**Background**
Apple growers can no longer find enough pickers for the six weeks of harvest. They need a self-driving apple picking robot that works along trellised rows and puts the fruit into standard bins. The maker is a farm machinery welding shop and will build 20 a year. Its powder oven takes frames up to 2.8 m long, and all special tooling together may cost 20,000 euro.

**Goals**
- Pick 1,200 apples an hour, each 60 to 100 mm across and up to 0.4 kg. Pulling one off takes up to 20 N.
- On level ground, reach fruit 0.5 to 2.5 m high at the tree line, 1.7 m from the middle of the lane. One side of the lane is picked per pass.
- Fill a bin of 1,200 x 1,000 x 780 mm with 300 kg of fruit without bruising it. A forklift changes the bin from behind.
- Work 14 hours on one charge from a 48 V supply, at a mean of 2.7 kW while picking.
- Drive at 3.5 km/h or more between rows.

**Constraints**
- Length up to 5.5 m, width up to 2.2 m when driving, and height up to 3.8 m to pass under hail nets.
- Mass up to 3,000 kg with an empty bin, for transport by trailer.
- Mean ground pressure up to 50 kPa with a full bin, on wet grass.
- Side slopes up to 12 degrees, and slopes along the row up to 5 degrees.
- Rain, dust and washing down: electrical enclosures to IP65.
- People may walk in the row. The machine must detect them and stop, as ISO 18497 asks, and have a stop button at each end.
- Cost to build: about 90,000 euro.

---

**What the orchard asks for**

At 1,200 apples an hour, one arm would have 3 s per apple. Fourteen hours at 2.7 kW take 37.8 kWh. With a full bin I expect up to 2.9 t on the ground.

**Carrying the machine over wet grass**

1. *Tracks.* Four tyres with patches of about 0.06 m² each would press with 2,900 x 9.81 / 0.24 = 119 kPa. Two rubber tracks, 300 mm wide with 1,300 mm between the outer road rollers, give 28.4 kN / 0.78 m² = 36 kPa. Each hub gives 650 N m on a 195 mm pitch radius, so both pull 6.7 kN. A 5 degree slope takes 2.5 kN and soft ground about 2.8 kN.

2. *Battery in the hull, bin above it.* A 48 V, 800 Ah battery holds 38.4 kWh. Its 400 kg lie low, centred behind the first road roller, against the overhanging picking end. A bin on a trailer would add over a metre and break the length limit.

3. *A deck that levels across the row.* The catch trays fall 10 degrees toward their belts. On a fixed deck, a 12 degree side slope would turn that into a climb. The deck therefore rolls 15 degrees each way on two 40 mm pins. Two 15 kN cylinders drive it. Their lever is shortest, 335 mm, at one end of the roll, where one cylinder alone still gives 5.0 kN m. I allow 1.4 t, 1 m above the hinge: at 15 degrees that is 3.6 kN m. Along the row nothing levels, because trays and chute fall at least 10 degrees there against a 5 degree slope.

**Reaching a tall, thin wall of fruit**

4. *Three arms, one above the other.* Three arms have 9 s per apple. The longest cycle adds up to about 7.5 s of moves: carriage 2.6, cross slide 1.5, tilt 1.2, reach 0.8, grip 0.9 and twist 0.5.

5. *Slides and one tilt joint.* Three weatherproof six-axis arms, at roughly 25,000 euro each, would use up most of the cost aim. Each arm here has a carriage along the row (1,035 mm), a cross slide (600 mm), a tilting beam and a reach slide (400 mm). Without the tilt, a beam fixed at 45 degrees would cover only 400 x sin 45 = 283 mm of height. With it, each arm covers about 950 mm at the tree line, on a tier pitch of 850 mm.

6. *One servo type for six rack axes.* It gives 23 N m on a pinion of 69 mm pitch radius, or 333 N, against about 43 kg of carriage and arm. The racks are acetal, which needs no grease in dust. At the 700 N peak a tooth sees about 700 / (20 x 3 x 0.45) = 26 MPa, against a yield near 65; fatigue has to be worked out.

7. *Tilt and reach.* Fully out and level, gripper, wrist slider, beam and apple need about 22 N m; the actuator gives 38. A 20 N pull at 0.83 m adds 17 N m for a moment, within its 110 N m peak. The reach belt pulls 3 N m / 22.3 mm = 135 N. At 60 degrees, about 5.9 kg take 50 N of that, which leaves 85 N for the pull.

8. *Two cupped jaws on a turning wrist.* The wrist twists the stem with up to 1.8 N m rated. Silicone cups on nylon fingers press with an estimated 29 N a jaw, still to be tested. A lead screw closes the jaws.

**Bringing apples to the bin unhurt**

9. *Belts, not arms, carry the fruit.* Taking each apple to the bin would add 2.3 m each way, or 5.8 s, and break the 9 s cycle. Each arm instead drops its apple into a lined tray beside a fingered belt. An elevator with 44 flights, 139 mm apart, takes one apple per flight. At 0.2 m/s about 5,000 flights pass an hour.

10. *A filler that rises with the heap.* It starts 15 mm above the bin's floor and lifts by 800 mm. That puts its cushion 165 mm above the rim, so the bin can be raised over its 120 mm stops and taken out. Foam wedges slow the fruit in chute and filler.

**Frames that fit the oven**

11. *Separate bolted frames.* Hull, deck, front adapter and bin stand are S235 weldments; the longest, the hull, is 2.4 m. The ladder that bears the arms is bare aluminium, because it overhangs. At an estimated 340 kg it loads its joints with 3.1 kN m / 0.775 m = 4 kN, pulling at the top and pushing at the bottom. Two flanges with four M12 bolts each take this, at 1 kN a bolt; the heat-softened aluminium welds beside them still have to be calculated.

**Making**
- Plates, boxes and conveyors: laser-cut and bent. Twenty machines pay for no press tools.
- Beams, posts and rails: stock tube, sawn, with threads drilled in jigs.
- Pinions, shafts and rollers: turned; the pinions are hobbed.
- Jaw roots, fingers and clamps: laser-sintered nylon, which needs no mould.
- The hoods are vacuum-formed and the silicone cups pressed, each on a simple form tool.
- Bought: motors, cylinders, bearings, guides, tracks, battery, cameras, scanners and energy chains.

**Cables**
- One jacketed cable feeds the deck from the hull. A box on each tier fuses one arm and its belt.
- Three power cables and one camera cable run to each carriage in an energy chain. Tilt, reach, wrist and gripper hang on one of them in a row.

**Assembly and service**
1. Weld the hull; fit drives, rollers and tracks, then battery, inverters and their cables; close the lid.
2. Pin on the deck; add hoods and main box.
3. Bolt on the adapter, hang the levelling cylinders, add the bin stand.
4. Bolt on the ladder, then elevator, chute and filler.
5. Fit conveyors, carriages, arms and their energy chains from the bottom tier up.
6. Lay the remaining cables, close the covers, raise the filler and set in the bin.

For service, a hatch slides out sideways over the inverters and track motor bolts.

**Check against the brief**
- 1,200 apples an hour: to be tested. Acceleration and vision have 1.5 s per cycle.
- Apples of 60 to 100 mm, 20 N pull, no bruising: forces suffice on paper; grip and bruising to be tested.
- Fruit from 0.5 to 2.5 m at 1.7 m: met on level ground, from 0.10 to 2.75 m. With the trees uphill on a 12 degree slope, the ground there rises 0.36 m and the levelled deck's hinge stands 0.14 m further away, so about the top 0.3 m is missed.
- Bin: met, with 5 mm play a side; 300 kg fill its 0.68 m³ at 440 kg/m³, and apples lie at 500 or more. Rear access: met only with long forks. The frame ends 550 mm behind the bin, so 1.2 m forks would barely pass its middle, and a full bin could tip off them. Bin and filler must move 250 mm back, so that such forks reach under 900 mm of it; the longer chute's fall and the boom's load have to be worked out.
- 14 hours at 2.7 kW: 38.4 against 37.8 kWh, so no reserve for ageing or for charge held back. The battery must grow to at least 1,000 Ah, which still holds 38.4 kWh when aged to 80%; its maker has to state how much of that is usable. The growth adds about 100 kg and a quarter, or 300 mm, to its length, so inverters and hatch must move back toward the track motors.
- Speed: met, hubs at 340 degrees a second give 4.2 km/h against 3.5.
- Length: met, 5.0 of 5.5 m with a carriage at its front stop. Width: met, 1.98 of 2.2 m with arms in, from the cross chains' bends to the trays. Height: met, 3.51 of 3.8 m at the chain's bend with the filler raised.
- Mass: met by estimate, 2.3 of 3.0 t; the frames may bring it to 2.6 t, and the larger battery to 2.7 t. To be weighed.
- Ground pressure: met, 36 of 50 kPa by estimate, or 38 kPa with the larger battery.
- Slopes: met for levelling range (15 against 12 degrees) and traction (6.7 against 5.3 kN); fruit flow to be tested, tipping to be calculated first, from the weighed centre of mass with the arms out downhill.
- IP65: to be tested on hull, boxes and bought units.
- ISO 18497: missed as drawn, and the rest to be assessed. Two scanners and two stop buttons cut the drives, but the scanners' fields leave out the lowest arm. It could strike a person hidden behind it, so a third scanner must watch that ground from the ladder's front end, high enough to clear the 0.36 m rise of a side slope, because it levels with the deck; its view past the arm, and of a person crouching downhill, has to be tested.
- Powder oven: met, the longest frame is 2.4 m.
- Cost and tooling: not costed. Shared servos, slides and mould-free parts serve it. Both must be priced before release, against 90,000 and 20,000 euro.

Trade-offs, accepted but for the clearance left open in the first:
- The parked lowest arm clears the ground by only about 110 mm. With the deck rolled over 3 degrees toward the trees, the controller shortens its cross stroke. Parked on a 12 degree slope with the trees uphill, it has only 38 mm left, too little on rough ground. That stays open: the reach must be partly out when driving there, and the new clearance checked.
- The cross slide must stay in over the carriage's last 170 mm, beside the tray.
- Parts of the energy chains span free, without a trough.

**Blind spot, bin and battery: still to be drawn**

The model below still has two scanners, the bin too far forward and 800 Ah. Scanner and bin hold up its release, because people could be hurt; the battery holds up only the promise of 14 hours.

design.py (build123d, millimetres) builds the pieces and their assembly, and ends with product, the parts list, where each made piece names the folder of its shop programs. Its other words: bodies: what moves as one, the first standing still; joins: how the copies of a body hold; joints: a tree, each at 0 in the pose drawn; stops: copies that meet at the end of a range; loops: pins that close a linkage; couples: gears, screws, belts and cables; order: each copy with the way it comes from, and how far; show: about six seconds of the product at work; carries: the load of its use; yearly: how many are made in a year; spec: the ratings, loads, sizes and flows of such a product; drives: what moves each axis; tools: tool points with their payload; harnesses: wires and cables with their ends, holds and runs, cut to length. Part 1 of 8:

FILE: design.py
"""Autonomous apple picker: a tracked carrier with a levelling deck, three picking arms, belts, elevator and bin filler.

x points across the row toward the trees, y along the row from the picking end to the carrier, z up.
The plates and tubes of a weldment are drawn about that weldment's datum, all other pieces about their own axis or seat.
"""
import functools
from math import acos, atan2, cos, degrees, dist, gcd, pi, radians, sin, tan

from build123d import *


# ---------------------------------------------------------------- standard parts
CLEAR = {3: 3.4, 4: 4.5, 5: 5.5, 6: 6.6, 8: 9, 10: 11, 12: 13.5, 16: 17.5}  # ISO 273, medium
PITCH = {3: 0.5, 4: 0.7, 5: 0.8, 6: 1, 8: 1.25, 10: 1.5, 12: 1.75, 16: 2}  # ISO 261, coarse
CAP_HEAD = {3: (5.5, 2.5), 4: (7, 3), 5: (8.5, 4), 6: (10, 5), 8: (13, 6), 10: (16, 8), 12: (18, 10)}  # diameter, key
BUTTON_HEAD = {4: (7.6, 2.2, 2.5), 5: (9.5, 2.75, 3), 6: (10.5, 3.3, 4)}  # diameter, height, key
HEXAGON = {4: (7, 2.8, 3.2), 5: (8, 3.5, 4.7), 6: (10, 4, 5.2), 8: (13, 5.3, 6.8), 10: (16, 6.4, 8.4), 12: (18, 7.5, 10.8), 16: (24, 10, 14.8)}  # flats, head, nut
CLINCH = {4: (5.4, 7.9, 2), 5: (6.4, 8.7, 2), 6: (8.7, 11, 4)}  # hole, body, height
CENTRE = [(0, 0)]
SIDES = (1, -1)


def grid(us, vs):
    return [(u, v) for u in us for v in vs]


def circle_of(d, count, at=(0, 0), first=45):
    return [(at[0] + d / 2 * cos(radians(first + 360 * k / count)), at[1] + d / 2 * sin(radians(first + 360 * k / count))) for k in range(count)]


def shifted(spots, at, angle=0):
    c, s = cos(radians(angle)), sin(radians(angle))
    return [(at[0] + u * c - v * s, at[1] + u * s + v * c) for u, v in spots]


SERVO_SQUARE, SERVO_PILOT, SERVO_PCD, SERVO_SHAFT = 60, 50, 70, 14  # 60 mm servo flange
SERVO_SHOULDER, SERVO_SHAFT_END, SERVO_KEY, SERVO_KEYWAY = 5, 35, 5, 9.3  # key and keyway to DIN 6885
SERVO_LENGTH, SHORT_SERVO_LENGTH = 205, 150
SERVO_HOLES = circle_of(SERVO_PCD, 4)
SERVO_SOCKETS, SERVO_SOCKET_X = grid([0], (-120, -150, -180)), 76
SHORT_SERVO_SOCKETS, SHORT_SERVO_SOCKET_Y = grid([0], (-31, -58)), -48
UNIT_BORE, UNIT_FOOT, UNIT_SET_SCREW, UNIT_HEIGHT, UNIT_HOLES = 15, 12, 29, 33, grid((-45, 45), [0])  # flange bearing UCFL202
PINION_UNIT_TURN = 45  # brings the nuts of the pinion's bearings into the corners of the cage
MODULE, PINION_TEETH, PINION_WIDTH, PINION_LENGTH, BACKLASH = 3, 46, 20, 31, 0.2
PINION_R, RACK_PITCH = MODULE * PINION_TEETH / 2, MODULE * pi
PINION_HUB, PINION_PIN, PINION_WINDOW = 34, 25.5, 24
RACK_WIDTH, RACK_HEIGHT = 25, 30
BUFFER_D, BUFFER_H, RIVET_NUT_HOLE, WASHER_T, HEAVY_WASHER_T = 20, 15, 13, 1.6, 4
DOWEL_HOLE = {5: 4.98, 6: 5.98}  # reamed under size, for a pressed pin m6
DRAIN_D, DRAIN_RISE = 8, 14  # lets the rain out of upright tubes
CABLE_D, SERVO_CABLE_D, THIN_CABLE_D, GRIP_LEAD_D, FEED_D, TIE_MOUNT_H = 7.5, 8.5, 5, 5.7, 12, 6
TRUNK_D, SUPPLY_D = 19.3, 23  # an arm's four cables, and the deck's supply
CHAIN_R, CHAIN_W, CHAIN_H, CHAIN_LINK, CHAIN_END, CHAIN_SEAT, CHAIN_FOOT = 63, 45, 32, 40, 30, 22, 3
CHAIN_END_HOLES = grid([15], (-14, 14))
TRUNK_CHAIN_R, TRUNK_CHAIN_W, TRUNK_END_HOLES = 110, 60, grid([15], (-21, 21))  # the carriage's chain: four cables side by side, Ethernet among them
CHAIN_SHELF_T = CHAIN_SEAT - CHAIN_H // 2

# ---------------------------------------------------------------- ladder; a tier's heights count from the top of its beam
TIER_PITCH = 850
TIER_Z = [935 + TIER_PITCH * k for k in range(3)]
UPRIGHT_X, UPRIGHT_DEPTH, UPRIGHT_Y, UPRIGHT_Z = (145, 185), 60, (45, 1500), (635, 2685)
BEAM_X, BEAM_TUBE, UNDER_TUBE = 245, 60, 40
GUSSET_X, GUSSET_T = 255, 5
SADDLES = {"low": (-305, 300), "middle": (-370, 305), "top": (-370, 50)}
WEB_T, WEB_Y, WEB_DEPTH = 8, (110, 1485), 254
WEB_X = BEAM_X + WEB_T
WEB_WELD_SLOTS, WEB_WINDOWS = grid(range(250, 1400, 335), [-22]), grid(range(305, 1400, 235), [-124])
RAIL_D, RAIL_X, RAIL_Z = 16, WEB_X + 25, -58  # supported shaft SBR16
RAIL_HOLES = grid(range(200, 1450, 150), (RAIL_Z - 15, RAIL_Z + 15))
BEAM_RACK_Y, BEAM_RACK_Z, BEAM_RACK_TEETH, BEAM_RACK_HOLES = 140, -212, 140, range(60, 1300, 300)
BEAM_BUFFER, CROSS_BUFFER, BUFFER_STUD = 40, 30, 13  # as long as they are wide, on M8 studs
BEAM_BUFFER_AT = (sum(UPRIGHT_X) / 2, -278)
WEAR_T, WEAR_Z, WEAR_HOLES = 2, (-255, -227), grid(range(125, 1460, 265), [-235])
REAR_WEAR_HOLES = [(sum(WEB_Y) - y, z) for y, z in WEAR_HOLES]
ROOT_GUSSET_T = 10
BEAM_CAP_SLOTS = grid([BEAM_X - BEAM_TUBE / 2], range(200, 1450, 170))
MAST_X, MAST_Y, MAST_Z, MAST_WALL = (165, 265), (1740, 1840), (480, 2700), 8
MAST_MIDDLE = sum(MAST_X) / 2
OUTRIGGER_Z, FLANGE_T, FLANGE_HOLES = (980, 1755), 12, grid((-72, 72), (-60, 60))
STAY_Z, STAY_END = (740, 1600, 2560), -300
FRONT_STOP_AT, FRONT_RADAR_HOLES = (170, TIER_Z[0] + 175), grid([22], (-42, -18))
BEAM_INLET, BEAM_OUTLET, BEAM_CABLE_D = (1650, -20), (BEAM_X - BEAM_TUBE / 2, FRONT_STOP_AT[0]), 18

# ---------------------------------------------------------------- carriage; y counts from its front plate
CARRIAGE_Y, CARRIAGE_TRAVEL = (660, 800, 660), (215, 1250)
CARRIAGE_X, CARRIAGE_DEPTH, PLATE_T = (67, 493), 180, 8
MIDDLE = CARRIAGE_DEPTH / 2
ROOF_Z, ROOF_T = -257, 10
BUFFER_SEATS = (CARRIAGE_TRAVEL[0] - BEAM_BUFFER - UPRIGHT_Y[0] - UPRIGHT_DEPTH, UPRIGHT_Y[1] - CARRIAGE_TRAVEL[1] - CARRIAGE_DEPTH - BEAM_BUFFER)
ROLLER_OFFSET, ROLLER_PLATE_X = 31.5, (290, 300)
ROLLER_SPOTS = grid((25, 155), (RAIL_Z + ROLLER_OFFSET, RAIL_Z - ROLLER_OFFSET))
CAM_D, CAM_COLLAR = 19, 11
CAM_SPOTS = grid((BEAM_X - WEAR_T - CAM_D / 2 - 0.05, WEB_X + WEAR_T + CAM_D / 2 + 0.05), (25, 155))
DRIVE_AT, DRIVE_Z, DRIVE_BOX_X, HORN_T = (WEB_X + RACK_HEIGHT - MODULE + PINION_R, MIDDLE), -186, 432, 6
TRUNK_HOLES, POST_HOLES = grid((40, 140), [-283]), grid((74, 106), [-280])
CROSS_X, CROSS_Y, CROSS_Z, CROSS_WALL, CROSS_STROKE = (-720, 600), (60, 120), (-358, -318), 5, 600
CROSS_RACK_TEETH, CROSS_RACK_HOLES = 104, range(120, 1000, 200)
CROSS_DRIVE = (270, CROSS_Z[0] - RACK_HEIGHT + MODULE - PINION_R)
CROSS_RACK_X = CROSS_DRIVE[0] - 98.5 * RACK_PITCH
CHAIN_POST_T, CROSS_BUFFER_RISE = 5, 17
CROSS_BUFFER_X = (CARRIAGE_X[1] + CROSS_BUFFER, CARRIAGE_X[0] - CHAIN_POST_T - CROSS_BUFFER - CROSS_STROKE)
CROSS_CABLE_HOLE, CROSS_CABLE_D = (-628, MIDDLE), 40
TOP_ROLLER_D, TOP_ROLLER_LENGTH = 40, 64
TOP_ROLLER = (CROSS_DRIVE[0], CROSS_Z[1] + TOP_ROLLER_D / 2)
SPOOL_R, SPOOL_LENGTH, SPOOL_BEARING = 50, 72, (10, 26, 8)  # ball bearing 6000
SPOOLS = grid((CROSS_DRIVE[0] - 135, CROSS_DRIVE[0] + 135), [CROSS_Z[0] - SPOOL_R])
ADJUSTER_RISE, EYE_WIDTH, SPACER_BORE, AXLE_PLATE_T = 62, 12, 10.4, 10
EYE_Y, SPOOL_AXLE, SPOOL_AXLE_THREAD = -AXLE_PLATE_T - EYE_WIDTH / 2, 250, 18
CAGE_SIDE, CAGE_LENGTH, CAGE_T, MOTOR_PLATE_T = 110, 120, 5, 6
CROSS_SHAFT_D, CROSS_SHAFT_Y, COUPLING_LENGTH = 20, (-72, CARRIAGE_DEPTH + UNIT_HEIGHT), 78  # in flange bearings UCFL204
CROSS_KEY, CROSS_KEY_LENGTH, CROSS_KEY_SEAT, CROSS_KEYWAY = 6, 25, 6.5, 12.8  # key and keyways to DIN 6885
CARRIAGE_CHAIN_X, CARRIAGE_CHAIN_FIXED, CARRIAGE_CHAIN_MOVING, CARRIAGE_CHAIN_RUN = 105, 1290, 20, 1100
CROSS_CHAIN_BEND, CROSS_CHAIN_FIXED, CROSS_CHAIN_MOVING, CROSS_SHELF_END = -890, -40, -715, -840
CARRIAGE_CHAIN_Z, CROSS_CHAIN_Z = ROOF_Z + CHAIN_SEAT + TRUNK_CHAIN_R, CROSS_Z[1] + CHAIN_SEAT + CHAIN_R
ROOT_GUSSET_TOP = CARRIAGE_CHAIN_Z + TRUNK_CHAIN_R - CHAIN_SEAT  # the chain's fixed end sits on it
ROOT_GUSSET_Z, CHAIN_SHELF_HALF, CHAIN_SHELF_START = ROOT_GUSSET_TOP - ROOT_GUSSET_T, TRUNK_CHAIN_W / 2 + 3, 740  # the shelf ends at the bend's nearest place

# ---------------------------------------------------------------- camera; x is its line of sight
CAMERA_AT, CAMERA_TILT = (653, -162, -249), 12
CAMERA_L, CAMERA_W, CAMERA_H, CAMERA_WALL = 244, 100, 68, 4
CAMERA_GASKET_T, CAMERA_CAP_X = 1, CAMERA_L / 2 + 0.8
CAMERA_END_HOLES, CAMERA_MOUNTS, CAMERA_GLAND = grid((-43, 43), (-27, 27)), grid((-95, -25), [0]), (72, 6)
SINK_HOLES, SINK_BASE, FIN_T, FIN_H, FIN_PITCH = grid((-84, 84), [0]), 4, 2.4, 13, 7

# ---------------------------------------------------------------- reach unit; x runs up the slant, z square to it
SLANT, REACH_AT, REACH_STROKE = 45, (520, -520), 400
REACH_X, REACH_Y, REACH_HALF, REACH_WALL = (-310, 258), (12, 52), 20, 5
REACH_MIDDLE = sum(REACH_Y) / 2
TILT_AT, TILT_RANGE, TURNTABLE_D = (35, 32), (-65, 15), 130  # the range counts from the slant at which the arm is parked
TILT_AXIS, TILT_PILOT, TILT_OUTPUT_HOLES = shifted([TILT_AT], REACH_AT, SLANT)[0], 30, circle_of(74, 6, first=0)
TURNTABLE_SCREWS, SLANT_BOLTS = shifted(TILT_OUTPUT_HOLES[:4], TILT_AT), shifted(TILT_OUTPUT_HOLES[4:], TILT_AT)
TILT_D, TILT_GEAR_LENGTH, TILT_LENGTH, TILT_CASE_HOLES, HANGER_T = 110, CROSS_Y[1] - CROSS_Y[0], 145, circle_of(94, 8), 15
TILT_SOCKETS, TILT_SOCKET_Y = grid([0], (-98, -128)), 35
PULLEY_X, IDLER_X, PULLEY_R, BELT_T, BELT_Y = 222, -290, 21.7, 1.8, (-8, 7)  # HTD 5M, 28 teeth
REACH_MOTOR_Y, BELT_PITCH = -24, 5
REACH_FEED = 28 * BELT_PITCH / 360  # mm of belt to a degree of the pulley
GUIDE_X, GUIDE_HOLES = (-280, 230), grid(range(-265, 230, 40), [REACH_MIDDLE])  # miniature rail, size 15
BLOCK_LENGTH, BLOCK_X, BLOCK_HOLES = 42, (-259, -191), grid((-10, 10), (-12.5, 12.5))
REACH_BUFFERS = grid((GUIDE_X[0] - BUFFER_D / 2, GUIDE_X[1] + BUFFER_D / 2), [REACH_MIDDLE])
SLIDER_Z, SLIDER_T, SLIDER_EDGE, SLIDER_FRONT = -REACH_HALF - 16, 10, -80, -175
SLIDER_GUARD_HOLES = grid((-265, -205, -182), [SLIDER_Z - SLIDER_T / 2])
SLIDER_BLOCK_HOLES = [spot for x in BLOCK_X for spot in shifted(BLOCK_HOLES, (x, REACH_MIDDLE))]
BELT_CLAMP_X, BELT_CLAMP_H, BELT_CLAMP_HOLES = (-264, -214), 21, grid((-255, -223), [-16])
REACH_CHAIN_Y, REACH_CHAIN_R, REACH_CHAIN_BEND, REACH_CHAIN_FIXED, REACH_CHAIN_MOVING = -55, 75, -280, 120, -207
REACH_CHAIN_Z = SLIDER_Z - SLIDER_T - CHAIN_SEAT + REACH_CHAIN_R

# ---------------------------------------------------------------- wrist and gripper; x is the twist axis
ARM_Y, ARM_Z = 170, -110
WRIST_X, WRIST_HALF, WRIST_TOP = (-228, -160), 30, SLIDER_Z - SLIDER_T - ARM_Z
WRIST_BEARING, WRIST_BEARING_X = (25, 47, 12), (-175, -221)  # ball bearing 6005
WRIST_HOLES, WRIST_MOTOR_HOLES = grid((-218, -170), (-20, 20)), grid((-20, 20), (-20, 20))
WRIST_CORNER, WRIST_PASSAGE, WRIST_KEY, WRIST_KEYWAY = 8, 42, 2, 5
WRIST_HUB, WRIST_RELIEF, WRIST_RELIEF_POINT = 22, 12, 140  # beyond the keyed hub the bore is drilled out to clear the broach
WRIST_SOCKETS, WRIST_SOCKET_Y = (-288, -264), -29
TOOL_X, TOOL_HOLES, TOOL_DOWEL = -147, circle_of(40, 4), circle_of(40, 1, first=0)  # holes to ISO 9409-1-40-4-M6
ARM_X, ARM_HALF, ARM_WALL, BULKHEAD_T = (-156, 169), 45, 2, 6
GRIP_SOCKET, GRIP_SOCKET_Z, GRIP_PLUG_HOLE = (-28, 0), -40, 24
GRIP_MOTOR_X, GRIP_MOTOR_LENGTH, GRIP_MOTOR_HOLES, GRIP_BRACKET_T = -12, 76, grid((-15.5, 15.5), (-15.5, 15.5)), 10  # NEMA 17
GRIP_BRACKET_HOLES = grid([GRIP_MOTOR_X + GRIP_BRACKET_T / 2], (-28, 28))
JAW_PIVOT, CAM_PIN_X, CAM_ANGLE, CLEVIS_X, GRIP_RANGE = (145, 28), 75, 20, 20, (-8, 27)
BLADE_X, BLADE_Y, BLADE_HALF, BLADE_T = (174, 375), 42, 35, 3
SLEEVE_BORE, TAIL_T, CAM_PIN_LENGTH = 6.4, 9, 80
BLADE_HOLES, FINGER_HOLES, FINGER_T = grid((190, 253), [0]), grid((320, 341, 362), (-15, 15)), 8
CUP_RIM_Y, CUP_FLOOR, CUP_STUDS, FRUIT_X = 14, 8, grid((430, 478), [0]), 452
CUP_RIM, CUP_BACK = [(382, 22), (425, 64), (480, 62), (520, 20)], [(405, 13), (425, 30), (480, 30), (498, 13)]

# ---------------------------------------------------------------- tier conveyor; x runs down the belt from the lower drum
CONVEYOR_AT, CONVEYOR_SLOPE, DRUM_SPAN, DRUM_D = (680, 1660, -590), 22, 410, 60
CONVEYOR_HALF, SHEET_T, CONVEYOR_END, CONVEYOR_Z = 77, 3, 75, (-40, 120)
CONVEYOR_BOLTS = [(-562, 98), (-492, 58)]
CLEAT_H, CLEATS, FINGER_ROWS, COMB_SLOT, LINING_T = 30, 8, range(-54, 55, 36), 18, 6
BELT_GUIDE, GUIDE_GROOVE, RUNNER_W, RUNNER_T = (6, 4), (8, 4.5), 62, 5  # V-guide K6 under the belt and its groove in the drums: width, depth
BED_X, BED_Z = (45 - DRUM_SPAN, -45), DRUM_D / 2 - 0.5 - RUNNER_T
FEED_COMB, RAMP_COMB = (-92, -48, -3), (-29, -67, -232)  # tips of the teeth, their roots, the far edge
RAMP_SLOPE, RAMP_RISE = 12, 21
TAIL_PLATE_HOLES = grid([46], (-13, 13))
TRAY_Z, TRAY_SLOPE, TRAY_T, FOAM_T, TRAY_RIB_X, TONGUE_LENGTH = 85, 10, 2, 10, (25, 150), 170
TRAY_FLOOR, TRAY_PAD_T = [(4, -74), (65, -74), (105, -325), (245, -297), (170, 74), (4, 74)], 15  # wide enough for a 110 mm apple to land between the linings
TRAY_WALLS = {"inner": (45, 45), "front": (45, 45), "outer": (45, 110), "back": (110, 110)}  # height at each end
TRAY_EDGES = dict(zip(TRAY_WALLS, zip(TRAY_FLOOR[1:], TRAY_FLOOR[2:])))
GATE_X, GATE_Z, GATE_HOLES, SENSOR_X, SENSOR_HOLE = (-420, -330), (60, 330), grid((-405, -345), [90]), -375, 12.5
GATE_COVER_HOLES = grid((SENSOR_X - 35, SENSOR_X + 35), (150, 228, 306))

# ---------------------------------------------------------------- elevator column, chute and tier boxes
COLUMN_X, COLUMN_Y, COLUMN_R, COLUMN_FOOT = -100, (1580, 1740), 170, 160
ELEVATOR_Z, INLET_Z, INLET_HALF = (340, 3250), (-472, -150), 68
ELEVATOR_DRUM, DRUM_PIN, TAKE_UP, FLIGHTS, FLIGHT_H, FLIGHT_LEAN = 100, 69, 30, 44, 75, 25  # a flight is too short to bear a second apple behind the first
DRUM_FACE_HALF, DRUM_CROWN = 62, 0.5  # the outer quarters of an elevator drum's face fall by the crown
INLET_FLARE, INLET_LIP, INLET_PAD, INLET_KNEE = 25, 78, 68, 8  # the padded lead-in over an inlet: angle, lengths, and its bend above the edge
PAD_SIZE, PAD_T, WORM_HOLES = (124, 96), 10, circle_of(75, 4)
HEAD_HATCH, HEAD_FRAME, HEAD_FRAME_T, HEAD_HOLES = 105, 150, 12, grid((-60, 60), (-60, 60))  # the pinned drum goes in here
ELEVATOR_SHAFT = (160 + HEAD_FRAME_T, CONVEYOR_HALF + SHEET_T + PAD_T + UNIT_HEIGHT)  # from the middle into the gearmotor, and through a bearing
OUTLET_Z, CROWN_ANGLE = (2990, ELEVATOR_Z[1]), 122
OUTLET_X, OUTLET_FLOOR_Z, OUTLET_FALL, OUTLET_LIP = (-330, -136), 3058, (10, 8), 125  # the floor falls toward the chute and away from the flights
COLUMN_BOLTS = grid((-130, 30), STAY_Z)  # clear of the rising fruit
CHUTE_AT, CHUTE_YAW, CHUTE_FALL, CHUTE_LENGTH, CHUTE_HALF, CHUTE_H = (-340, 1763, 3002), 9.5, 19, 1865, 120, 150  # its end stands clear of the moving filler
CHUTE_RUNS, CHUTE_BEARER, WIDE_WASHER_T = (36, 620), 30, 2  # two cradles hold the floor and both walls
CHUTE_POSTS = {"short": (0, 1, STAY_Z[2] + 20), "stub": (0, -1, 2940), "long": (1, 1, 1800), "left": (1, -1, 2080)}  # cradle, side, height of the foot
CHUTE_BAFFLE_Y, CHUTE_BAFFLE_H = range(418, 1800, 190), 70
BOX_X, BOX_TOPS, BOX_SIZE, BOX_T = -160, (1135, 2080, 2930), (210, 400, 105), 2
GASKET_T, GASKET_SHUT, LID_H, LID_PLAY = 5, 3.5, 28, (1.2, 2)  # play a side for bends, welds and powder: across, and along the welded length
LID_LAP = [2 * (BOX_T + play) for play in LID_PLAY]
BOX_HOLES, LID_HOLES = grid((-75, 75), (-170, 170)), grid((-140, 140), [93])
BOX_GLANDS = {20: [(-66, 30)], 16: grid((-20, 20, 60), [30]), 12: grid((-42, 0, 40), [68])}  # by thread
BOARD_SIZE, BOARD_HOLES, BOARD_LIFT = (180, 130), grid((-85, 0, 85), (-59, 59)), 10

# ---------------------------------------------------------------- orange adapter and bin filler
PORTAL_Y, PORTAL_TUBE, BASE_BEAM_X, FEELER_Y = 2300, 90, (-870, 797), 1900
SCANNER_Y, SCANNER_DROP, SIDE_ARM_END = 2050, 110, 2620
BASE_Z = (OUTRIGGER_Z[0] - PORTAL_TUBE / 2, OUTRIGGER_Z[0] + PORTAL_TUBE / 2)
LEG_X, SKID_END = 380, 2960
TOWER_X, TOWER_Y, TOWER_HALF, TOWER_RIBS, RIB_T = 398, 2440, (83, 145), (1630, 1850, 2070), 10
PORTAL_HALF, PORTAL_WEB_Y = TOWER_X - TOWER_HALF[0], PORTAL_Y + 16
LIFT_X, LIFT_POST_Y, LIFT_TOP, LIFT_STROKE = 373, (2430, 2550), 3060, 800
LIFT_SEAT_Y, LIFT_BLOCK_LENGTH, LIFT_BLOCK_Z, LIFT_BLOCK_HOLES = 2424, 84, (2130, 2216), grid((-17.5, 17.5), (-17.5, 17.5))  # profile rail, size 25
LIFT_BLOCK_H = 40  # HGH25CA, from the rail's seat to the block's face
LIFT_RAIL_Z = (LIFT_BLOCK_Z[0] - LIFT_BLOCK_LENGTH / 2, LIFT_BLOCK_Z[1] + LIFT_BLOCK_LENGTH / 2 + LIFT_STROKE)
LIFT_RAIL_HOLES = grid([LIFT_X], range(2123, 3050, 60))
LIFT_DOG_X, LIFT_DOG_Z = LIFT_X - 47, (2155, 2195)
LIFT_BUFFERS = grid([LIFT_DOG_X], (LIFT_DOG_Z[0] - BUFFER_D / 2, LIFT_DOG_Z[1] + LIFT_STROKE + BUFFER_D / 2))
LIFT_PLATE_Y, LIFT_PLATE_T, LIFT_CABLE_HOLE = LIFT_SEAT_Y - LIFT_BLOCK_H, 15, (255, 2200)
LIFT_PLATE_HOLES = [spot for z in LIFT_BLOCK_Z for spot in shifted(LIFT_BLOCK_HOLES, (LIFT_X, z))]
LIFT_CHAIN_AT, LIFT_CHAIN_R, LIFT_CHAIN_FIXED, LIFT_CHAIN_MOVING = (232, 2340, 2985), 110, 2900, 2185
LIFT_CYLINDER_AT, LIFT_EYES = (110, 2445), (1070, 2165)
LIFT_FORK, LIFT_LUG_T, LIFT_SHOULDER = 33.8, 8, 50  # the rod's eye floats 1.9 a side, and each nut seats on its screw's shoulder
LIFT_SHIM_T = 1.8  # two shims locate the foot's eye in its fork
LIFT_LUG_X = (LIFT_CYLINDER_AT[0] - LIFT_FORK / 2 - LIFT_LUG_T, LIFT_CYLINDER_AT[0] + LIFT_FORK / 2)
FILLER_X, FILLER_HALF, FILLER_Y, FILLER_Z, BOOM_Z = -45, 125, (3535, 3695), (1685, 2585), (2200, 2280)
BOOM_X = (FILLER_X + FILLER_HALF, FILLER_X + FILLER_HALF + 60)
BAFFLE_Z, BAFFLE_DEPTH, BAFFLE_MITRE, BRUSH_HOLES = range(FILLER_Z[0], 2400, 150), 124, 20, grid([3545], (1745, 2135, 2525))
SPREADER_Y, SPREADER_MOTOR_Z, SPREADER_Z, SPREADER_D, LINER_T = 3750, 1690, 1530, 480, 15
SPREADER_CORE_D, LEVEL_SENSOR_OUT, LEVEL_SENSOR_D = SPREADER_D - 30, 320, 18  # foam stands proud of the disc's rim, and the sensor looks down past it

# ---------------------------------------------------------------- deck, bin stand and rear guard
PIVOT_Z, PIVOT_Y, PIVOT_D, PIVOT_FORK, LEVEL_RANGE = 660, (2420, 4660), 40, 27.5, 15
DECK_HALF, DECK_Y, DECK_Z, DECK_SIDE = 600, (2380, 4700), (720, 800), 60
ADAPTER_ROWS, STAND_ROW, MAIN_BOX_ROWS, BOSS_X, BOSS_TOP, BOSS_D = (2520, 2900), 3200, (3680, 3980), (295, 465), 920, 50
ADAPTER_BOLTS = grid([s * x for s in SIDES for x in BOSS_X], ADAPTER_ROWS)
STAND_BOLTS = grid([s * x for s in SIDES for x in BOSS_X], [STAND_ROW])
MAIN_BOX_BOLTS = grid((BOSS_X[1], -BOSS_X[1]), MAIN_BOX_ROWS)
MAIN_BOX_Y, MAIN_BOX_SIZE, MAIN_LID_HOLES = sum(MAIN_BOX_ROWS) / 2, (460, 1040, 125), grid(range(-450, 451, 300), [113])  # along the row, across it, high
PORT_PANEL, PORT_Y, PORT_Z, PORT_GASKET_T = (680, 60), -MAIN_BOX_SIZE[0] / 2 - 4, 55, 6
CONTROLLER_Y, CONTROLLER_SIZE, CONTROLLER_HOLES = -153, (720, 140, 90), grid((-375, 375), (-40, 40))
COMPUTER_Y, COMPUTER_SIZE, COMPUTER_HOLES = 145, (250, 130, 80), grid((-140, 140), (-45, 45))
MAIN_FLOOR_HOLES = shifted(CONTROLLER_HOLES, (0, CONTROLLER_Y)) + shifted(COMPUTER_HOLES, (0, COMPUTER_Y))
HOOD_Y, HOOD_HALF, HOOD_H, HOOD_T, HOOD_HOLES = (2965, 4115), (585, 570), 100, 4.1, grid((-570, 570), (-450, 450))
HOOD_OPENING, HOOD_GLAND_HOLE, HOOD_DRAFT, HOOD_SHEET = BOSS_D + 6, 33, 11, 5
HOOD_BAY_HALF, HOOD_BAY = 370, 35  # the bay in a hood's front wall, with sides at 45 degrees
HOOD_STEP = (600, 30)  # width, height
STAND_X, STAND_Y, STAND_Z = 410, (3060, 4880), (1290, 1370)
BIN_Y, BIN_SIZE, LEDGE_Z = 3730, (1000, 1200, 780), 1305
BIN_PLAY, BIN_STOP_H, BIN_GUIDE_Y = 5, 120, (BIN_Y, BIN_Y + 530)
BUMPER_Y, BUMPER_Z, BUMPER_HALF, STUB_X, STUB_HOLES = 4850, (730, 790), 770, 300, grid((-55, 55), [0])
GUARD_D, GUARD_WALL, GUARD_FOOT, GUARD_TOP, STRUT_FOOT = 34, 3, 735, (560, 1420), 545
GUARD_RAIL_X = (STAND_X - 30, GUARD_TOP[0] + 30)  # the forks pass between the two rails
CONSOLE_AT, LAMP_X = (500, 4740, 1180), 630
LEVEL_Y, LEVEL_LOW, LEVEL_HIGH, STUD_D = 2335, (150, 290), (640, 760), 30
LEVEL_LENGTH, CYLINDER_NECK, LEVEL_SIDE, LIFT_SIDE = dist(LEVEL_LOW, LEVEL_HIGH), 80, 70, 60

# ---------------------------------------------------------------- hull and tracks; a track's x counts from its middle
HULL_HALF, HULL_Z, HULL_T, HULL_END_T = 600, (220, 540), 8, 12
HULL_Y = (PIVOT_Y[0] + HULL_END_T / 2, PIVOT_Y[1] - HULL_END_T / 2)
HULL_LIP, END_RAIL_W, MIDDLE_RAIL_Y = 70, 110, (3800, 3900)  # lips and rails make a flush frame round each opening
END_RIB_X, END_RIB_DEPTH, END_RIB_TOP = 85, 55, 640
COVER_HALF, COVER_T, COVER_Z, COVER_EDGE = 580, 4, HULL_Z[1] + HEAVY_WASHER_T, 25  # lid and hatch lie on spacers in their gaskets
HULL_GASKET_W, HULL_GASKET_T, HULL_LID_Y, HATCH_Y = 40, 6, (2488, 3848), (3852, 4592)
HULL_CABLE_HOLE, HOOD_CABLE_HOLE = (0, 3745), (0, 3110)


def cover_holes(span, steps):
    """Screws at even steps round a cover's edge."""
    half, first, last = COVER_HALF - COVER_EDGE, span[0] + COVER_EDGE, span[1] - COVER_EDGE
    return grid((-half, half), range(first, last + 1, (last - first) // steps)) + grid([half * k / 5 for k in (-3, -1, 1, 3)], (first, last))


HULL_LID_HOLES, HATCH_HOLES = cover_holes(HULL_LID_Y, 5), cover_holes(HATCH_Y, 3)
BREATHER_AT, LASHING_X = (475, 415), 325
FRONT_SCANNER_AT, FRONT_SCANNER_HOLES, SCANNER_PLATE_T = (390, 2340, 320), grid((-35, 35), [0]), 10  # it scans 200 above the ground
HULL_RIB_Y, HULL_DRAINS = (2950, 3950, 4315), grid([0], (HULL_Y[0] + 30, HULL_Y[1] - 30))
CHARGE_AT, CHARGE_D, KEY_AT, KEY_D = (0, 410), 40, (140, 410), 22
ISOLATOR_AT, ISOLATOR_D = (-155, 450), 50
TRACK_X, TRACK_WIDTH, CARCASS, LUG_H, TRACK_LINKS, TRACK_PITCH = 790, 300, 30, 20, 75, 72
SPROCKET_TEETH, SPROCKET_T = 17, 25
TRACK_IDLER, SPROCKET = (2446, 250, 200), (4480, 400, SPROCKET_TEETH * TRACK_PITCH / (2 * pi) - CARCASS / 2)  # the cords run on the pitch circle, in the middle of the carcass
ROAD_Y, ROAD_Z, ROAD_R = (2850, 3280, 3720, 4150), 130, 80
TRACK_WHEELS = [SPROCKET, TRACK_IDLER, (ROAD_Y[-1], ROAD_Z, ROAD_R)]
AXLE_HALF, AXLE_SHIM = 65, 1
FRAME_HALF, FRAME_T, FRAME_TOP, FRAME_TOP_Y, FRAME_TIES = AXLE_HALF + AXLE_SHIM, 10, 340, (2705, 4195), (2950, 3950)
JACK_WALL_Y, JACK_SPOTS, YOKE_LENGTH, IDLER_TRAVEL = 2735, grid((-45, 45), [TRACK_IDLER[1]]), 210, (-12, 75)  # tighter, and slack to take the track
WHEEL_DRIVE_HOLES, SPROCKET_HOLES = circle_of(204, 6, first=0), circle_of(224, 6, first=0)
BATTERY_Y, BATTERY_SIZE, BATTERY_HOLES = 3090, (900, 1200, 270), grid((-475, 475), (-500, 0, 500))
INVERTER_SIZE, INVERTER_AT, INVERTER_HOLES = (160, 170, 90), grid((130, -130), [4080]), grid((-90, 90), (-100, 100))
BATTERY_STUDS, INVERTER_STUDS = (ISOLATOR_AT[0], BATTERY_SIZE[1] / 2 - 30), (0, 60)  # the middle of each row of terminals
TERMINAL_ROOM, TERMINAL_WALL, TERMINAL_SCREWS = (108, 44, 26), 3, grid((-64, 64), [0])


# ================================================================ sketches and features
CUT = Mode.SUBTRACT


def X(x):
    """The plane square to x; sketches on it give (y, z)."""
    return Plane.YZ.offset(x)


def Y(y):
    """The plane square to y; sketches on it give (x, z)."""
    return Plane.XZ.offset(-y)


def Z(z):
    """The plane square to z; sketches on it give (x, y)."""
    return Plane.XY.offset(z)


def laid(plane, sketch):
    """The sketch on its plane, facing along the positive axis."""
    faces = [plane * face for face in sketch.faces()]
    return Sketch([-face for face in faces] if plane.z_dir.Y < -0.5 else faces)


def rect(plane, u0, u1, v0, v1, r=0):
    return rects(plane, abs(u1 - u0), abs(v1 - v0), [((u0 + u1) / 2, (v0 + v1) / 2)], r)


def rects(plane, width, height, spots=CENTRE, r=0):
    with BuildSketch() as s:
        with Locations(*spots):
            RectangleRounded(width, height, r) if r else Rectangle(width, height)
    return laid(plane, s.sketch)


def rounds(plane, d, spots=CENTRE, bore=0):
    with BuildSketch() as s:
        with Locations(*spots):
            Circle(d / 2)
            if bore:
                Circle(bore / 2, mode=CUT)
    return laid(plane, s.sketch)


def slots(plane, length, width, spots, angle=0):
    with BuildSketch() as s:
        with Locations(*spots):
            SlotOverall(length, width, rotation=angle)
    return laid(plane, s.sketch)


def hexagon(plane, flats):
    with BuildSketch() as s:
        RegularPolygon(flats / 2, 6, major_radius=False)
    return laid(plane, s.sketch)


def box_section(plane, u0, u1, v0, v1, wall, r=0):
    with BuildSketch() as s:
        add(rect(Plane.XY, u0, u1, v0, v1, r))
        add(rect(Plane.XY, u0 + wall, u1 - wall, v0 + wall, v1 - wall, max(r - wall, 0)), mode=CUT)
    return laid(plane, s.sketch)


def outline(points, r=0):
    """A face through corners (u, v), each rounded by r, or (u, v, radius)."""
    corners, runs = [Vector(*p[:2]) for p in points], []
    for k, corner in enumerate(corners):
        radius = points[k][2] if len(points[k]) > 2 else r
        back, on = (corners[k - 1] - corner).normalized(), (corners[(k + 1) % len(corners)] - corner).normalized()
        half = radians(back.get_angle(on)) / 2
        crown = corner + (back + on).normalized() * (radius / sin(half) - radius) if radius else None
        runs.append((corner + back * (radius / tan(half)), crown, corner + on * (radius / tan(half))))
    arcs = [Edge.make_three_point_arc(*run) for run in runs if run[1] is not None]
    face = Face(Wire(arcs + [Edge.make_line(runs[k - 1][2], run[0]) for k, run in enumerate(runs)]))
    return face if face.normal_at().Z > 0 else -face


def poly(plane, points, r=0):
    return laid(plane, outline(points, r))


def polys(plane, outlines):
    return laid(plane, Sketch([outline(points) for points in outlines]))


def mirrored(points):
    """A whole outline from its half at positive u."""
    return [*points, *[(-p[0], *p[1:]) for p in reversed(points) if p[0]]]


def both_sides(points):
    """A whole outline from its half at positive v."""
    return points + [(p[0], -p[1], *p[2:]) for p in reversed(points)]


def profile(points):
    """The half section (radius, z) of a piece that is turned about z."""
    return Plane.XZ * outline(points)


def strip(plane, points, t):
    """The section of a folded sheet: one face follows the points, the metal lies to their left. Inside radius 1.5 t."""
    headings = [atan2(b[1] - a[1], b[0] - a[0]) for a, b in zip(points, points[1:])]
    near, far = [], []
    for (u, v), before, after in zip(points, headings[:1] + headings, headings + headings[-1:]):
        turn = (after - before + pi) % (2 * pi) - pi
        radii = (0, 0) if abs(turn) < 1e-6 else (2.5 * t, 1.5 * t) if turn > 0 else (1.5 * t, 2.5 * t)
        way, depth = before + turn / 2, t / cos(turn / 2)
        near.append((u, v, radii[0]))
        far.append((u - depth * sin(way), v + depth * cos(way), radii[1]))
    return poly(plane, near + far[::-1])


def flange(a, b, height, t, inset=1):
    """Folds a wall up from the edge a to b of a floor on z = 0, which lies to the left of that edge."""
    along = (Vector(*b) - Vector(*a)).normalized()
    across = Plane(Vector(*a) + along * inset, x_dir=along.cross(Vector(0, 0, 1)), z_dir=-along)
    section = strip(Plane.XY, [(-0.5, 0), (2.5 * t, 0), (2.5 * t, height)], t)
    extrude(across * section, dist(a, b) - 2 * inset, dir=along)


def drill(plane, d, spots, depth):
    extrude(rounds(plane, d, spots), depth, mode=CUT)


def tap_blind(plane, d, spots, depth):
    """Blind threads, drilled three pitches deeper."""
    drill(plane, d, spots, depth)
    drill(plane, round(d - PITCH[d], 1), spots, depth + 3 * PITCH[d] * (1 if depth > 0 else -1))


def belt_path(wheels):
    """For wheels (u, v, radius) listed anticlockwise: each with the angles at which a belt meets and leaves it."""
    leaves = [atan2(b[1] - a[1], b[0] - a[0]) - acos((a[2] - b[2]) / dist(a[:2], b[:2])) for a, b in zip(wheels, wheels[1:] + wheels[:1])]
    return [(wheel, leaves[k - 1], leaves[k - 1] + (leaves[k] - leaves[k - 1]) % (2 * pi)) for k, wheel in enumerate(wheels)]


def rim(wheel, angle, grow=0):
    return wheel[0] + (wheel[2] + grow) * cos(angle), wheel[1] + (wheel[2] + grow) * sin(angle)


def band(plane, wheels, inner, outer):
    """The side view of an endless belt between two distances from its wheels."""
    path, loops = belt_path(wheels), []
    for grow in (outer, inner):
        arcs = [Edge.make_three_point_arc(*(rim(wheel, angle, grow) for angle in (a, (a + b) / 2, b))) for wheel, a, b in path]
        loops.append(Wire(arcs + [Edge.make_line(arcs[k - 1] @ 1, arc @ 0) for k, arc in enumerate(arcs)]))
    return laid(plane, Face(loops[0], loops[1:]))


def along_belt(plane, wheels, count, shape, phase=0):
    """A shape (outward, forward) repeated at even steps round a belt."""
    path, legs = belt_path(wheels), []
    for (wheel, a, b), (following, _, _) in zip(path, path[1:] + path[:1]):
        legs += [(wheel[2] * (b - a), wheel, a, True), (dist(rim(wheel, b), rim(following, b)), wheel, b, False)]
    step, outlines = sum(leg[0] for leg in legs) / count, []
    s = phase * step
    for length, wheel, start, curved in legs:
        while s < length and len(outlines) < count:
            angle = start + s / wheel[2] * curved
            outlines.append(shifted(shifted(shape, (0, 0 if curved else s)), rim(wheel, angle), degrees(angle)))
            s += step
        s -= length
    return polys(plane, outlines)


def gear(plane, bore):
    """The pinions' involute teeth, 20 degrees, one tooth on +x."""
    base = PINION_R * cos(radians(20))
    involute = lambda r: tan(acos(base / r)) - acos(base / r)
    half = lambda r: (RACK_PITCH / 2 - BACKLASH) / (2 * PINION_R) + involute(PINION_R) - involute(r)
    root, tip, step, edges = PINION_R - 1.25 * MODULE, PINION_R + MODULE, 2 * pi / PINION_TEETH, []
    for k in range(PINION_TEETH):
        at = lambda r, angle: (r * cos(k * step + angle), r * sin(k * step + angle))
        edges += [Edge.make_three_point_arc(*(at(r, -half(r)) for r in (root, PINION_R, tip))),
                  Edge.make_three_point_arc(at(tip, -half(tip)), at(tip, 0), at(tip, half(tip))),
                  Edge.make_three_point_arc(*(at(r, half(r)) for r in (tip, PINION_R, root))),
                  Edge.make_line(at(root, half(root)), at(root, step - half(root)))]
    return laid(plane, Face(Wire(edges), [Wire.make_circle(bore / 2)]))


# ================================================================ standard parts and bought units
@functools.cache
def make_cap_screw(d, length):
    head, key = CAP_HEAD[d]
    with BuildPart() as p:
        revolve(profile([(0, -length), (d / 2, -length), (d / 2, 0), (head / 2, 0), (head / 2, d), (0, d)]), Axis.Z)
        extrude(hexagon(Z(d), key), -0.55 * d, mode=CUT)
    return p.part


@functools.cache
def make_button_screw(d, length):
    head, height, key = BUTTON_HEAD[d]
    with BuildPart() as p:
        revolve(profile([(0, -length), (d / 2, -length), (d / 2, 0), (head / 2, 0), (head / 2, height / 3), (0.65 * key, height), (0, height)]), Axis.Z)
        extrude(hexagon(Z(height), key), -0.6 * height, mode=CUT)
    return p.part


@functools.cache
def make_bolt(d, length):
    flats, head, _ = HEXAGON[d]
    with BuildPart() as p:
        extrude(hexagon(Z(0), flats), head)
        extrude(rounds(Z(0), d), -length)
    return p.part


def make_shoulder_screw():
    with BuildPart() as p:
        revolve(profile([(0, -LIFT_SHOULDER - 16), (5, -LIFT_SHOULDER - 16), (5, -LIFT_SHOULDER), (6, -LIFT_SHOULDER), (6, 0), (9, 0), (9, 9), (0, 9)]), Axis.Z)
        extrude(hexagon(Z(9), 6), -5, mode=CUT)
    return p.part


@functools.cache
def make_flanged_hexagon(nut):
    """A flange bolt M10 x 40 to DIN 6921, or its lock nut to DIN 6926."""
    with BuildPart() as p:
        extrude(rounds(Z(0), 21.8), 2)
        extrude(hexagon(Z(0), 15), 9.2)
        if nut:
            extrude(rounds(Z(0), 14), 13.5)
            drill(Z(0), 10, CENTRE, 13.5)
        else:
            extrude(rounds(Z(0), 10), -40)
    return p.part


def make_lock_nut(d):
    flats, _, height = HEXAGON[d]
    with BuildPart() as p:
        extrude(hexagon(Z(0), flats), height)
        extrude(rounds(Z(height), 0.85 * flats), max(0.3 * d, 5 - height))
        drill(Z(0), d, CENTRE, 2 * d)
    return p.part


def make_ring(bore, outside, length):
    """A washer, bush, spacer, pin or bearing ring, standing on z = 0."""
    with BuildPart() as p:
        extrude(rounds(Z(0), outside, bore=bore), length)
    return p.part


def make_clinch_nut(d):
    shank, body, height = CLINCH[d]
    with BuildPart() as p:
        revolve(profile([(d / 2, -0.9), (shank / 2, -0.9), (shank / 2, 0), (body / 2, 0), (body / 2, height), (d / 2, height)]), Axis.Z)
    return p.part


def make_rivet_nut():
    """Its sunk head and the bulge behind the wall are undrawn"""
    with BuildPart() as p:
        extrude(rounds(Z(0), RIVET_NUT_HOLE, bore=10), -17)
    return p.part


def make_insert(d, length):
    with BuildPart() as p:
        extrude(rounds(Z(0), d + 1, bore=d), -length)
    return p.part


def make_dowel(d, length):
    with BuildPart() as p:
        extrude(rounds(Z(0), d), length)
        chamfer(p.edges().filter_by(GeomType.CIRCLE), 0.5)
    return p.part


def make_circlip(groove, outside, t):
    with BuildPart() as p:
        extrude(rounds(Z(0), outside, bore=groove), t)
        extrude(rect(Z(0), 0, outside, -1.5, 1.5), t, mode=CUT)
    return p.part


def make_buffer():
    """It is struck from the side. Its screw clamps a steel core, which is drawn in one with the rubber"""
    with BuildPart() as p:
        extrude(rounds(Z(0), BUFFER_D, bore=5.3), BUFFER_H)
    return p.part


def make_stud_buffer(size):
    """It is struck on its end. The steel foot and stud are drawn in one with the rubber"""
    with BuildPart() as p:
        revolve(profile([(0, -BUFFER_STUD), (4, -BUFFER_STUD), (4, 0), (size / 2, 0), (size / 2, size, 3), (0, size)]), Axis.Z)
    return p.part


def make_gland(d, cable, thread=8):
    cap, height = {12: (16.8, 22), 16: (21.2, 25), 20: (26, 28), 32: (40, 34)}[d]
    with BuildPart() as p:
        revolve(profile([(0, -thread), (d / 2, -thread), (d / 2, 5.5), (cap / 2, 5.5), (cap / 2, height - 6), (0.36 * cap, height), (0, height)]), Axis.Z)
        extrude(hexagon(Z(0), d + (3 if d < 20 else 4)), 3.5)
        drill(Z(-thread), cable, CENTRE, height + thread)
    return p.part


def make_thin_nut(d, flats, height=5):
    with BuildPart() as p:
        extrude(hexagon(Z(0), flats), height)
        drill(Z(0), d, CENTRE, height)
    return p.part


def make_set_screw():
    with BuildPart() as p:
        revolve(profile([(0, -5), (2, -5), (2.5, -4.5), (2.5, 0), (0, 0)]), Axis.Z)
        extrude(hexagon(Z(0), 2.5), -2, mode=CUT)
    return p.part


def make_grommet(hole, wall):
    r, half = hole / 2, wall / 2
    with BuildPart() as p:
        revolve(profile(both_sides([(r, half), (r + 1, half), (r, half + 2), (r - 2.5, half + 2)])), Axis.Z)
    return p.part


def make_drain_valve():
    """Its lips open to water from inside, and shut against splashes."""
    with BuildPart() as p:
        add(make_grommet(20, HULL_T))
        extrude(rounds(Z(-HULL_T / 2), 17), -2)
        extrude(rects(Z(-HULL_T / 2), 12, 0.4), -2, mode=CUT)
    return p.part


def make_breather():
    with BuildPart() as p:
        revolve(profile([(0, -HULL_END_T), (8, -HULL_END_T), (8, 6), (14, 6), (14, 20, 8), (0, 20)]), Axis.Z)
        extrude(hexagon(Z(0), 30), 7)
    return p.part


def make_tie_mount():
    with BuildPart() as p:
        extrude(rects(Z(0), 28, 28), 2)
        extrude(rects(Z(0), 12, 6), TIE_MOUNT_H)
        extrude(rects(Z(2), 6, 6), 2, mode=CUT)
    return p.part


def make_eye_bolt():
    with BuildPart() as p:
        extrude(rounds(Y(-EYE_WIDTH / 2), 20), EYE_WIDTH)
        extrude(rounds(Z(0), 10), 95)
        drill(Y(-EYE_WIDTH / 2), 10.2, CENTRE, EYE_WIDTH)
    return p.part


def motor_section(plane, half, corner, reach=None):
    """A servo's square with cut corners; reach draws it out along +u over the drive electronics."""
    reach = reach or half
    side = [(reach, half - corner), (reach - corner, half), (corner - half, half), (-half, half - corner)]
    return poly(plane, side + [(u, -v) for u, v in reversed(side)])


def make_servo():
    """Gearbox, motor, brake and drive; the flange lies on z = 0, the shaft points to +z."""
    half = SERVO_SQUARE / 2
    with BuildPart() as p:
        extrude(rects(Z(0), SERVO_SQUARE + 2, SERVO_SQUARE + 2, r=5), -14)
        extrude(rounds(Z(3), SERVO_PILOT), -3)
        extrude(rounds(Z(-14), SERVO_SQUARE - 1), -56)
        extrude(motor_section(Z(-70), half, 7), -22)
        extrude(motor_section(Z(-92), half, 13, reach=72), 92 - SERVO_LENGTH)
        extrude(rounds(X(SERVO_SOCKET_X), 14, SERVO_SOCKETS), -8)
        drill(Z(-SERVO_LENGTH), 9, grid((0, 40), [0]), 2.5)
        extrude(rounds(Z(-SERVO_LENGTH), 7, grid((0, 40), [0]), bore=3), 2.5)  # the screws of its rear cover
        extrude(motor_section(Z(12 - SERVO_LENGTH), half, 13, reach=72), 1, mode=CUT)  # and that cover's seam
        extrude(motor_section(Z(12 - SERVO_LENGTH), half - 0.8, 12.5, reach=71.2), 1)
        drill(Z(3), 17.1, CENTRE, -33)
        drill(Z(0), 5, SERVO_HOLES, -13)
        extrude(rounds(Z(-14), 8.5, SERVO_HOLES, bore=4), -5)
    return p.part


def make_short_servo(capped=False):
    half = SERVO_SQUARE / 2
    with BuildPart() as p:
        extrude(rects(Z(0), SERVO_SQUARE + 2, SERVO_SQUARE + 2, r=5), -14)
        extrude(rounds(Z(3), SERVO_PILOT), -3)
        extrude(motor_section(Z(-14), half, 12), 34 - SHORT_SERVO_LENGTH)
        extrude(rounds(Y(SHORT_SERVO_SOCKET_Y), 18, SHORT_SERVO_SOCKETS), 20)
        drill(Z(3), 17.1, CENTRE, -33)
        drill(Z(0), 5, SERVO_HOLES, -13)
        if capped:
            add(make_encoder_cap())
    return p.part


def make_encoder_cap():
    with BuildPart() as p:
        extrude(motor_section(Z(-SHORT_SERVO_LENGTH), SERVO_SQUARE / 2, 12), 20)
        chamfer(p.faces().sort_by(Axis.Z)[0].edges(), 2)
        drill(Z(-SHORT_SERVO_LENGTH), 8, CENTRE, 1)
    return p.part

def make_servo_shaft():
    with BuildPart() as p:
        extrude(rounds(Z(-29.9), 17), 29.9 + SERVO_SHOULDER)
        extrude(rounds(Z(0), SERVO_SHAFT - 0.02), SERVO_SHAFT_END)
        extrude(rect(Z(10), 4, 9, -SERVO_KEY / 2, SERVO_KEY / 2), 22)
        drill(Z(SERVO_SHAFT_END), 5, CENTRE, -14)
    return p.part


def make_tilt_actuator():
    """Gear case, motor, brake and drive round a hollow shaft; z = 0 is the face of the output flange."""
    with BuildPart() as p:
        revolve(profile([(0, -8.1), (TILT_D / 2, -8.1, 2), (TILT_D / 2, -TILT_GEAR_LENGTH), (37, -TILT_GEAR_LENGTH), (37, -80, 2), (0, -80)]), Axis.Z)
        extrude(motor_section(Z(-80), SERVO_SQUARE / 2, 12), 80 - TILT_LENGTH)
        extrude(rounds(Y(TILT_SOCKET_Y), 14, TILT_SOCKETS), -8)
        drill(Z(0), 88.1, CENTRE, -16.1)
        drill(Z(0), 70.1, CENTRE, -40.1)
        drill(Z(0), 20, CENTRE, -TILT_LENGTH)
        drill(Z(-TILT_GEAR_LENGTH), 5, TILT_CASE_HOLES, 12)
    return p.part


def make_tilt_output():
    with BuildPart() as p:
        revolve(profile([(10, 3), (TILT_PILOT / 2 - 0.5, 3), (TILT_PILOT / 2, 2.5), (TILT_PILOT / 2, 0), (45, 0), (45, -8), (44, -8), (44, -16), (35, -16), (35, -40), (10, -40)]), Axis.Z)
        drill(Z(0), 6, TILT_OUTPUT_HOLES, -14)
    return p.part


def make_flange_unit():
    with BuildPart() as p:
        for side in SIDES:
            extrude(band(Z(0), [(0, 0, 30), (side * 45, 0, 11.5)], -11, 0), UNIT_FOOT)
        extrude(poly(Z(0), [(50, 0), (0, 29), (-50, 0), (0, -29)]), UNIT_FOOT)
        revolve(profile([(0, 0), (29, 0), (27, 25, 4), (0, 25)]), Axis.Z)
        revolve(profile([(0, 0), (13, 0), (13, 7.9), (19.05, 7.9), (19.05, 22.1), (16, 22.1), (16, 25), (0, 25)]), Axis.Z, mode=CUT)
        drill(Z(0), 12, UNIT_HOLES, UNIT_FOOT)
        nipple = Rot(0, 0, 40) * Pos(0, 26, 16) * Rot(-90, 0, 0)
        extrude(nipple * hexagon(Z(0), 7), 6)  # grease nipple
        extrude(nipple * rounds(Z(0), 5), 12)
    return p.part


def make_flange_unit_insert(bore=UNIT_BORE):
    r = bore / 2
    with BuildPart() as p:
        revolve(profile([(r, 2), (12.5, 2), (12.5, 8), (19, 8), (19, 22), (r + 5, 22), (r + 5, UNIT_HEIGHT), (r, UNIT_HEIGHT)]), Axis.Z)
        drill(Y(0), 5, [(0, UNIT_SET_SCREW)], r + 5.5)
    return p.part


def make_coupling():
    """z = 0 is the end toward the servo. Hubs and spider are drawn as one"""
    near, far, end = SERVO_SHAFT / 2 - 0.01, CROSS_SHAFT_D / 2, COUPLING_LENGTH
    with BuildPart() as p:
        revolve(profile([(near, 0), (27.5, 0), (27.5, 30), (25.5, 30), (25.5, end - 30), (27.5, end - 30), (27.5, end), (far, end), (far, 30), (near, 30)]), Axis.Z)
        extrude(rect(Z(0), 0, SERVO_KEYWAY, -SERVO_KEY / 2, SERVO_KEY / 2), 30, mode=CUT)
        extrude(rect(Z(end), 0, CROSS_KEYWAY, -CROSS_KEY / 2, CROSS_KEY / 2), -29.2, mode=CUT)
    return p.part


def make_key():
    with BuildPart() as p:
        extrude(slots(X(-CROSS_KEY_SEAT), CROSS_KEY_LENGTH, CROSS_KEY, [(0, CROSS_KEY_LENGTH / 2 + 1)], 90), -CROSS_KEY)
    return p.part


def make_round_rail():
    with BuildPart() as p:
        foot = [(0, 20), (5, 20), (5, 9), (11, 4), (20, 3)]
        extrude(poly(Y(WEB_Y[0]), shifted(foot + [(u, -v) for u, v in reversed(foot)], (WEB_X, RAIL_Z))), WEB_Y[1] - WEB_Y[0])
        extrude(rounds(Y(WEB_Y[0]), RAIL_D, [(RAIL_X, RAIL_Z)]), WEB_Y[1] - WEB_Y[0])
        drill(X(WEB_X), CLEAR[5], RAIL_HOLES, 5)
        for y, way in zip(WEB_Y, SIDES):
            drill(Y(y), 7, [(RAIL_X, RAIL_Z)], way * 16)
    return p.part


def make_track_roller():
    """z = 0 is the middle of its groove. The roller and its threaded hub are drawn as one"""
    with BuildPart() as p:
        revolve(profile([(5, -10), (26, -10), (26, 10), (10, 10), (10, 12), (5, 12)]), Axis.Z)
        Torus(ROLLER_OFFSET, RAIL_D / 2 + 0.05, mode=CUT)
    return p.part


def make_cam_follower():
    """Its eccentric collar sets it against the web. Stud and roller are drawn as one"""
    collar = CAM_COLLAR / 2 - 0.02
    with BuildPart() as p:
        revolve(profile([(0, -20), (4, -20), (4, -9), (collar, -9), (collar, 0), (6.5, 0), (6.5, 2), (CAM_D / 2, 2), (CAM_D / 2, 13), (0, 13)]), Axis.Z)
        extrude(hexagon(Z(13), 4), -3, mode=CUT)
    return p.part


def make_profile_rail(width, height, length, holes, screw):
    """A guide rail along x on z = 0, with counterbored holes."""
    with BuildPart() as p:
        half = width / 2
        extrude(poly(X(0), mirrored([(half, 0), (half, 0.5 * height), (0.8 * half, 0.65 * height), (half, 0.8 * height), (half, height)])), length)
        drill(Z(0), CLEAR[screw], grid(holes, [0]), height)
        drill(Z(height), 2 * screw, grid(holes, [0]), -1.5 * screw)
    return p.part


def make_guide_block(rail, size, holes, screw, depth):
    """The block for a rail (width, height); size: length, width, height over the rail's seat."""
    half, height = rail[0] / 2, rail[1]
    with BuildPart() as p:
        extrude(rects(Z(size[2]), *size[:2]), 0.3 * height - size[2])
        way = [(half + 0.04, 0), (half + 0.04, 0.5 * height), (0.8 * half + 0.04, 0.65 * height), (half + 0.04, 0.8 * height), (half + 0.04, height + 0.04)]
        extrude(poly(X(0), mirrored(way)), size[0], both=True, mode=CUT)
        drill(Z(size[2]), screw, holes, -depth)
    return p.part


def make_toothed_pulley():
    """Flanged, on the servo's shaft; its teeth are undrawn"""
    near, far = BELT_Y[0] - REACH_MOTOR_Y - 0.5, BELT_Y[1] - REACH_MOTOR_Y + 0.5
    with BuildPart() as p:
        revolve(profile([(0, SERVO_SHOULDER), (16, SERVO_SHOULDER), (16, near - 1.5), (25, near - 1.5), (25, near), (PULLEY_R, near), (PULLEY_R, far), (25, far), (25, far + 1.5), (0, far + 1.5)]), Axis.Z)
        drill(Z(0), SERVO_SHAFT - 0.02, CENTRE, 40)
        extrude(rect(Z(0), 0, SERVO_KEYWAY, -SERVO_KEY / 2, SERVO_KEY / 2), 40, mode=CUT)
    return p.part


def make_idler_wheel():
    with BuildPart() as p:
        revolve(profile([(8.05, -9.5), (25, -9.5), (25, -8), (PULLEY_R, -8), (PULLEY_R, 8), (25, 8), (25, 9.5), (8.05, 9.5)]), Axis.Z)
    return p.part


def make_idler_hub():
    with BuildPart() as p:
        revolve(profile([(4.1, -12.5), (11, -12.5), (11, -9.6), (8, -9.6), (8, 9.6), (11, 9.6), (11, 12.5), (4.1, 12.5)]), Axis.Z)
    return p.part


def make_reach_belt():
    """Its teeth, and the gap between its ends in the clamp, are undrawn"""
    with BuildPart() as p:
        extrude(band(Y(BELT_Y[0]), [(PULLEY_X, 0, PULLEY_R), (IDLER_X, 0, PULLEY_R)], 0, BELT_T), BELT_Y[1] - BELT_Y[0])
    return p.part


def chain_links(side_view, joints, width):
    """A hollow chain with a window, a notch and two pivots at each joint (x, z, the angle of its outer side)."""
    half, inside = CHAIN_H / 2, width - 10
    at_joints = lambda plane, shape: polys(plane, [shifted(shape, (x, z), angle) for x, z, angle in joints])
    extrude(side_view(Y(-width / 2), half), width)
    extrude(side_view(Y(-inside / 2), half - 3), inside, mode=CUT)
    extrude(at_joints(Y(-inside / 2), [(-half - 3, -7), (half + 1, -7), (half + 1, 7), (-half - 3, 7)]), inside, mode=CUT)
    extrude(at_joints(Y(-width / 2), [(-half - 1, -3), (-2, 0), (-half - 1, 3)]), width, mode=CUT)
    for side in SIDES:
        drill(Y(side * width / 2), 7, [shifted([(3, 0)], (x, z), angle)[0] for x, z, angle in joints], -side * 1.5)


def make_chain_loop(lower, upper=0, radius=CHAIN_R, width=CHAIN_W):
    """The part of an energy chain with the bend, round the origin; its strands run to +x, at z = -radius and +radius."""
    strands = [(side, length) for side, length in ((-1, lower), (1, upper)) if length]

    def side_view(plane, half):
        with BuildSketch() as s:
            add(rounds(Plane.XY, 2 * (radius + half), bore=2 * (radius - half)))
            add(rect(Plane.XY, 0, 2 * radius, -2 * radius, 2 * radius), mode=CUT)
            for side, length in strands:
                add(rect(Plane.XY, 0, length, side * radius - half, side * radius + half))
        return laid(plane, s.sketch)

    in_bend = round(pi * radius / CHAIN_LINK)
    joints = [(*rim((0, 0, radius), radians(a)), a) for a in (90 + 180 * k / in_bend for k in range(1, in_bend))]
    joints += [(x, side * radius, 90 * side) for side, length in strands for x in range(10, int(length) - 10, CHAIN_LINK)]
    with BuildPart() as p:
        chain_links(side_view, joints, width)
    return p.part


def make_chain_strand(length):
    """The other part of an energy chain: it runs from its end bracket toward -x."""
    with BuildPart() as p:
        chain_links(lambda plane, half: rect(plane, -length, 0, -half, half), [(-x, 0, 90) for x in range(20, int(length) - 10, CHAIN_LINK)], CHAIN_W)
    return p.part
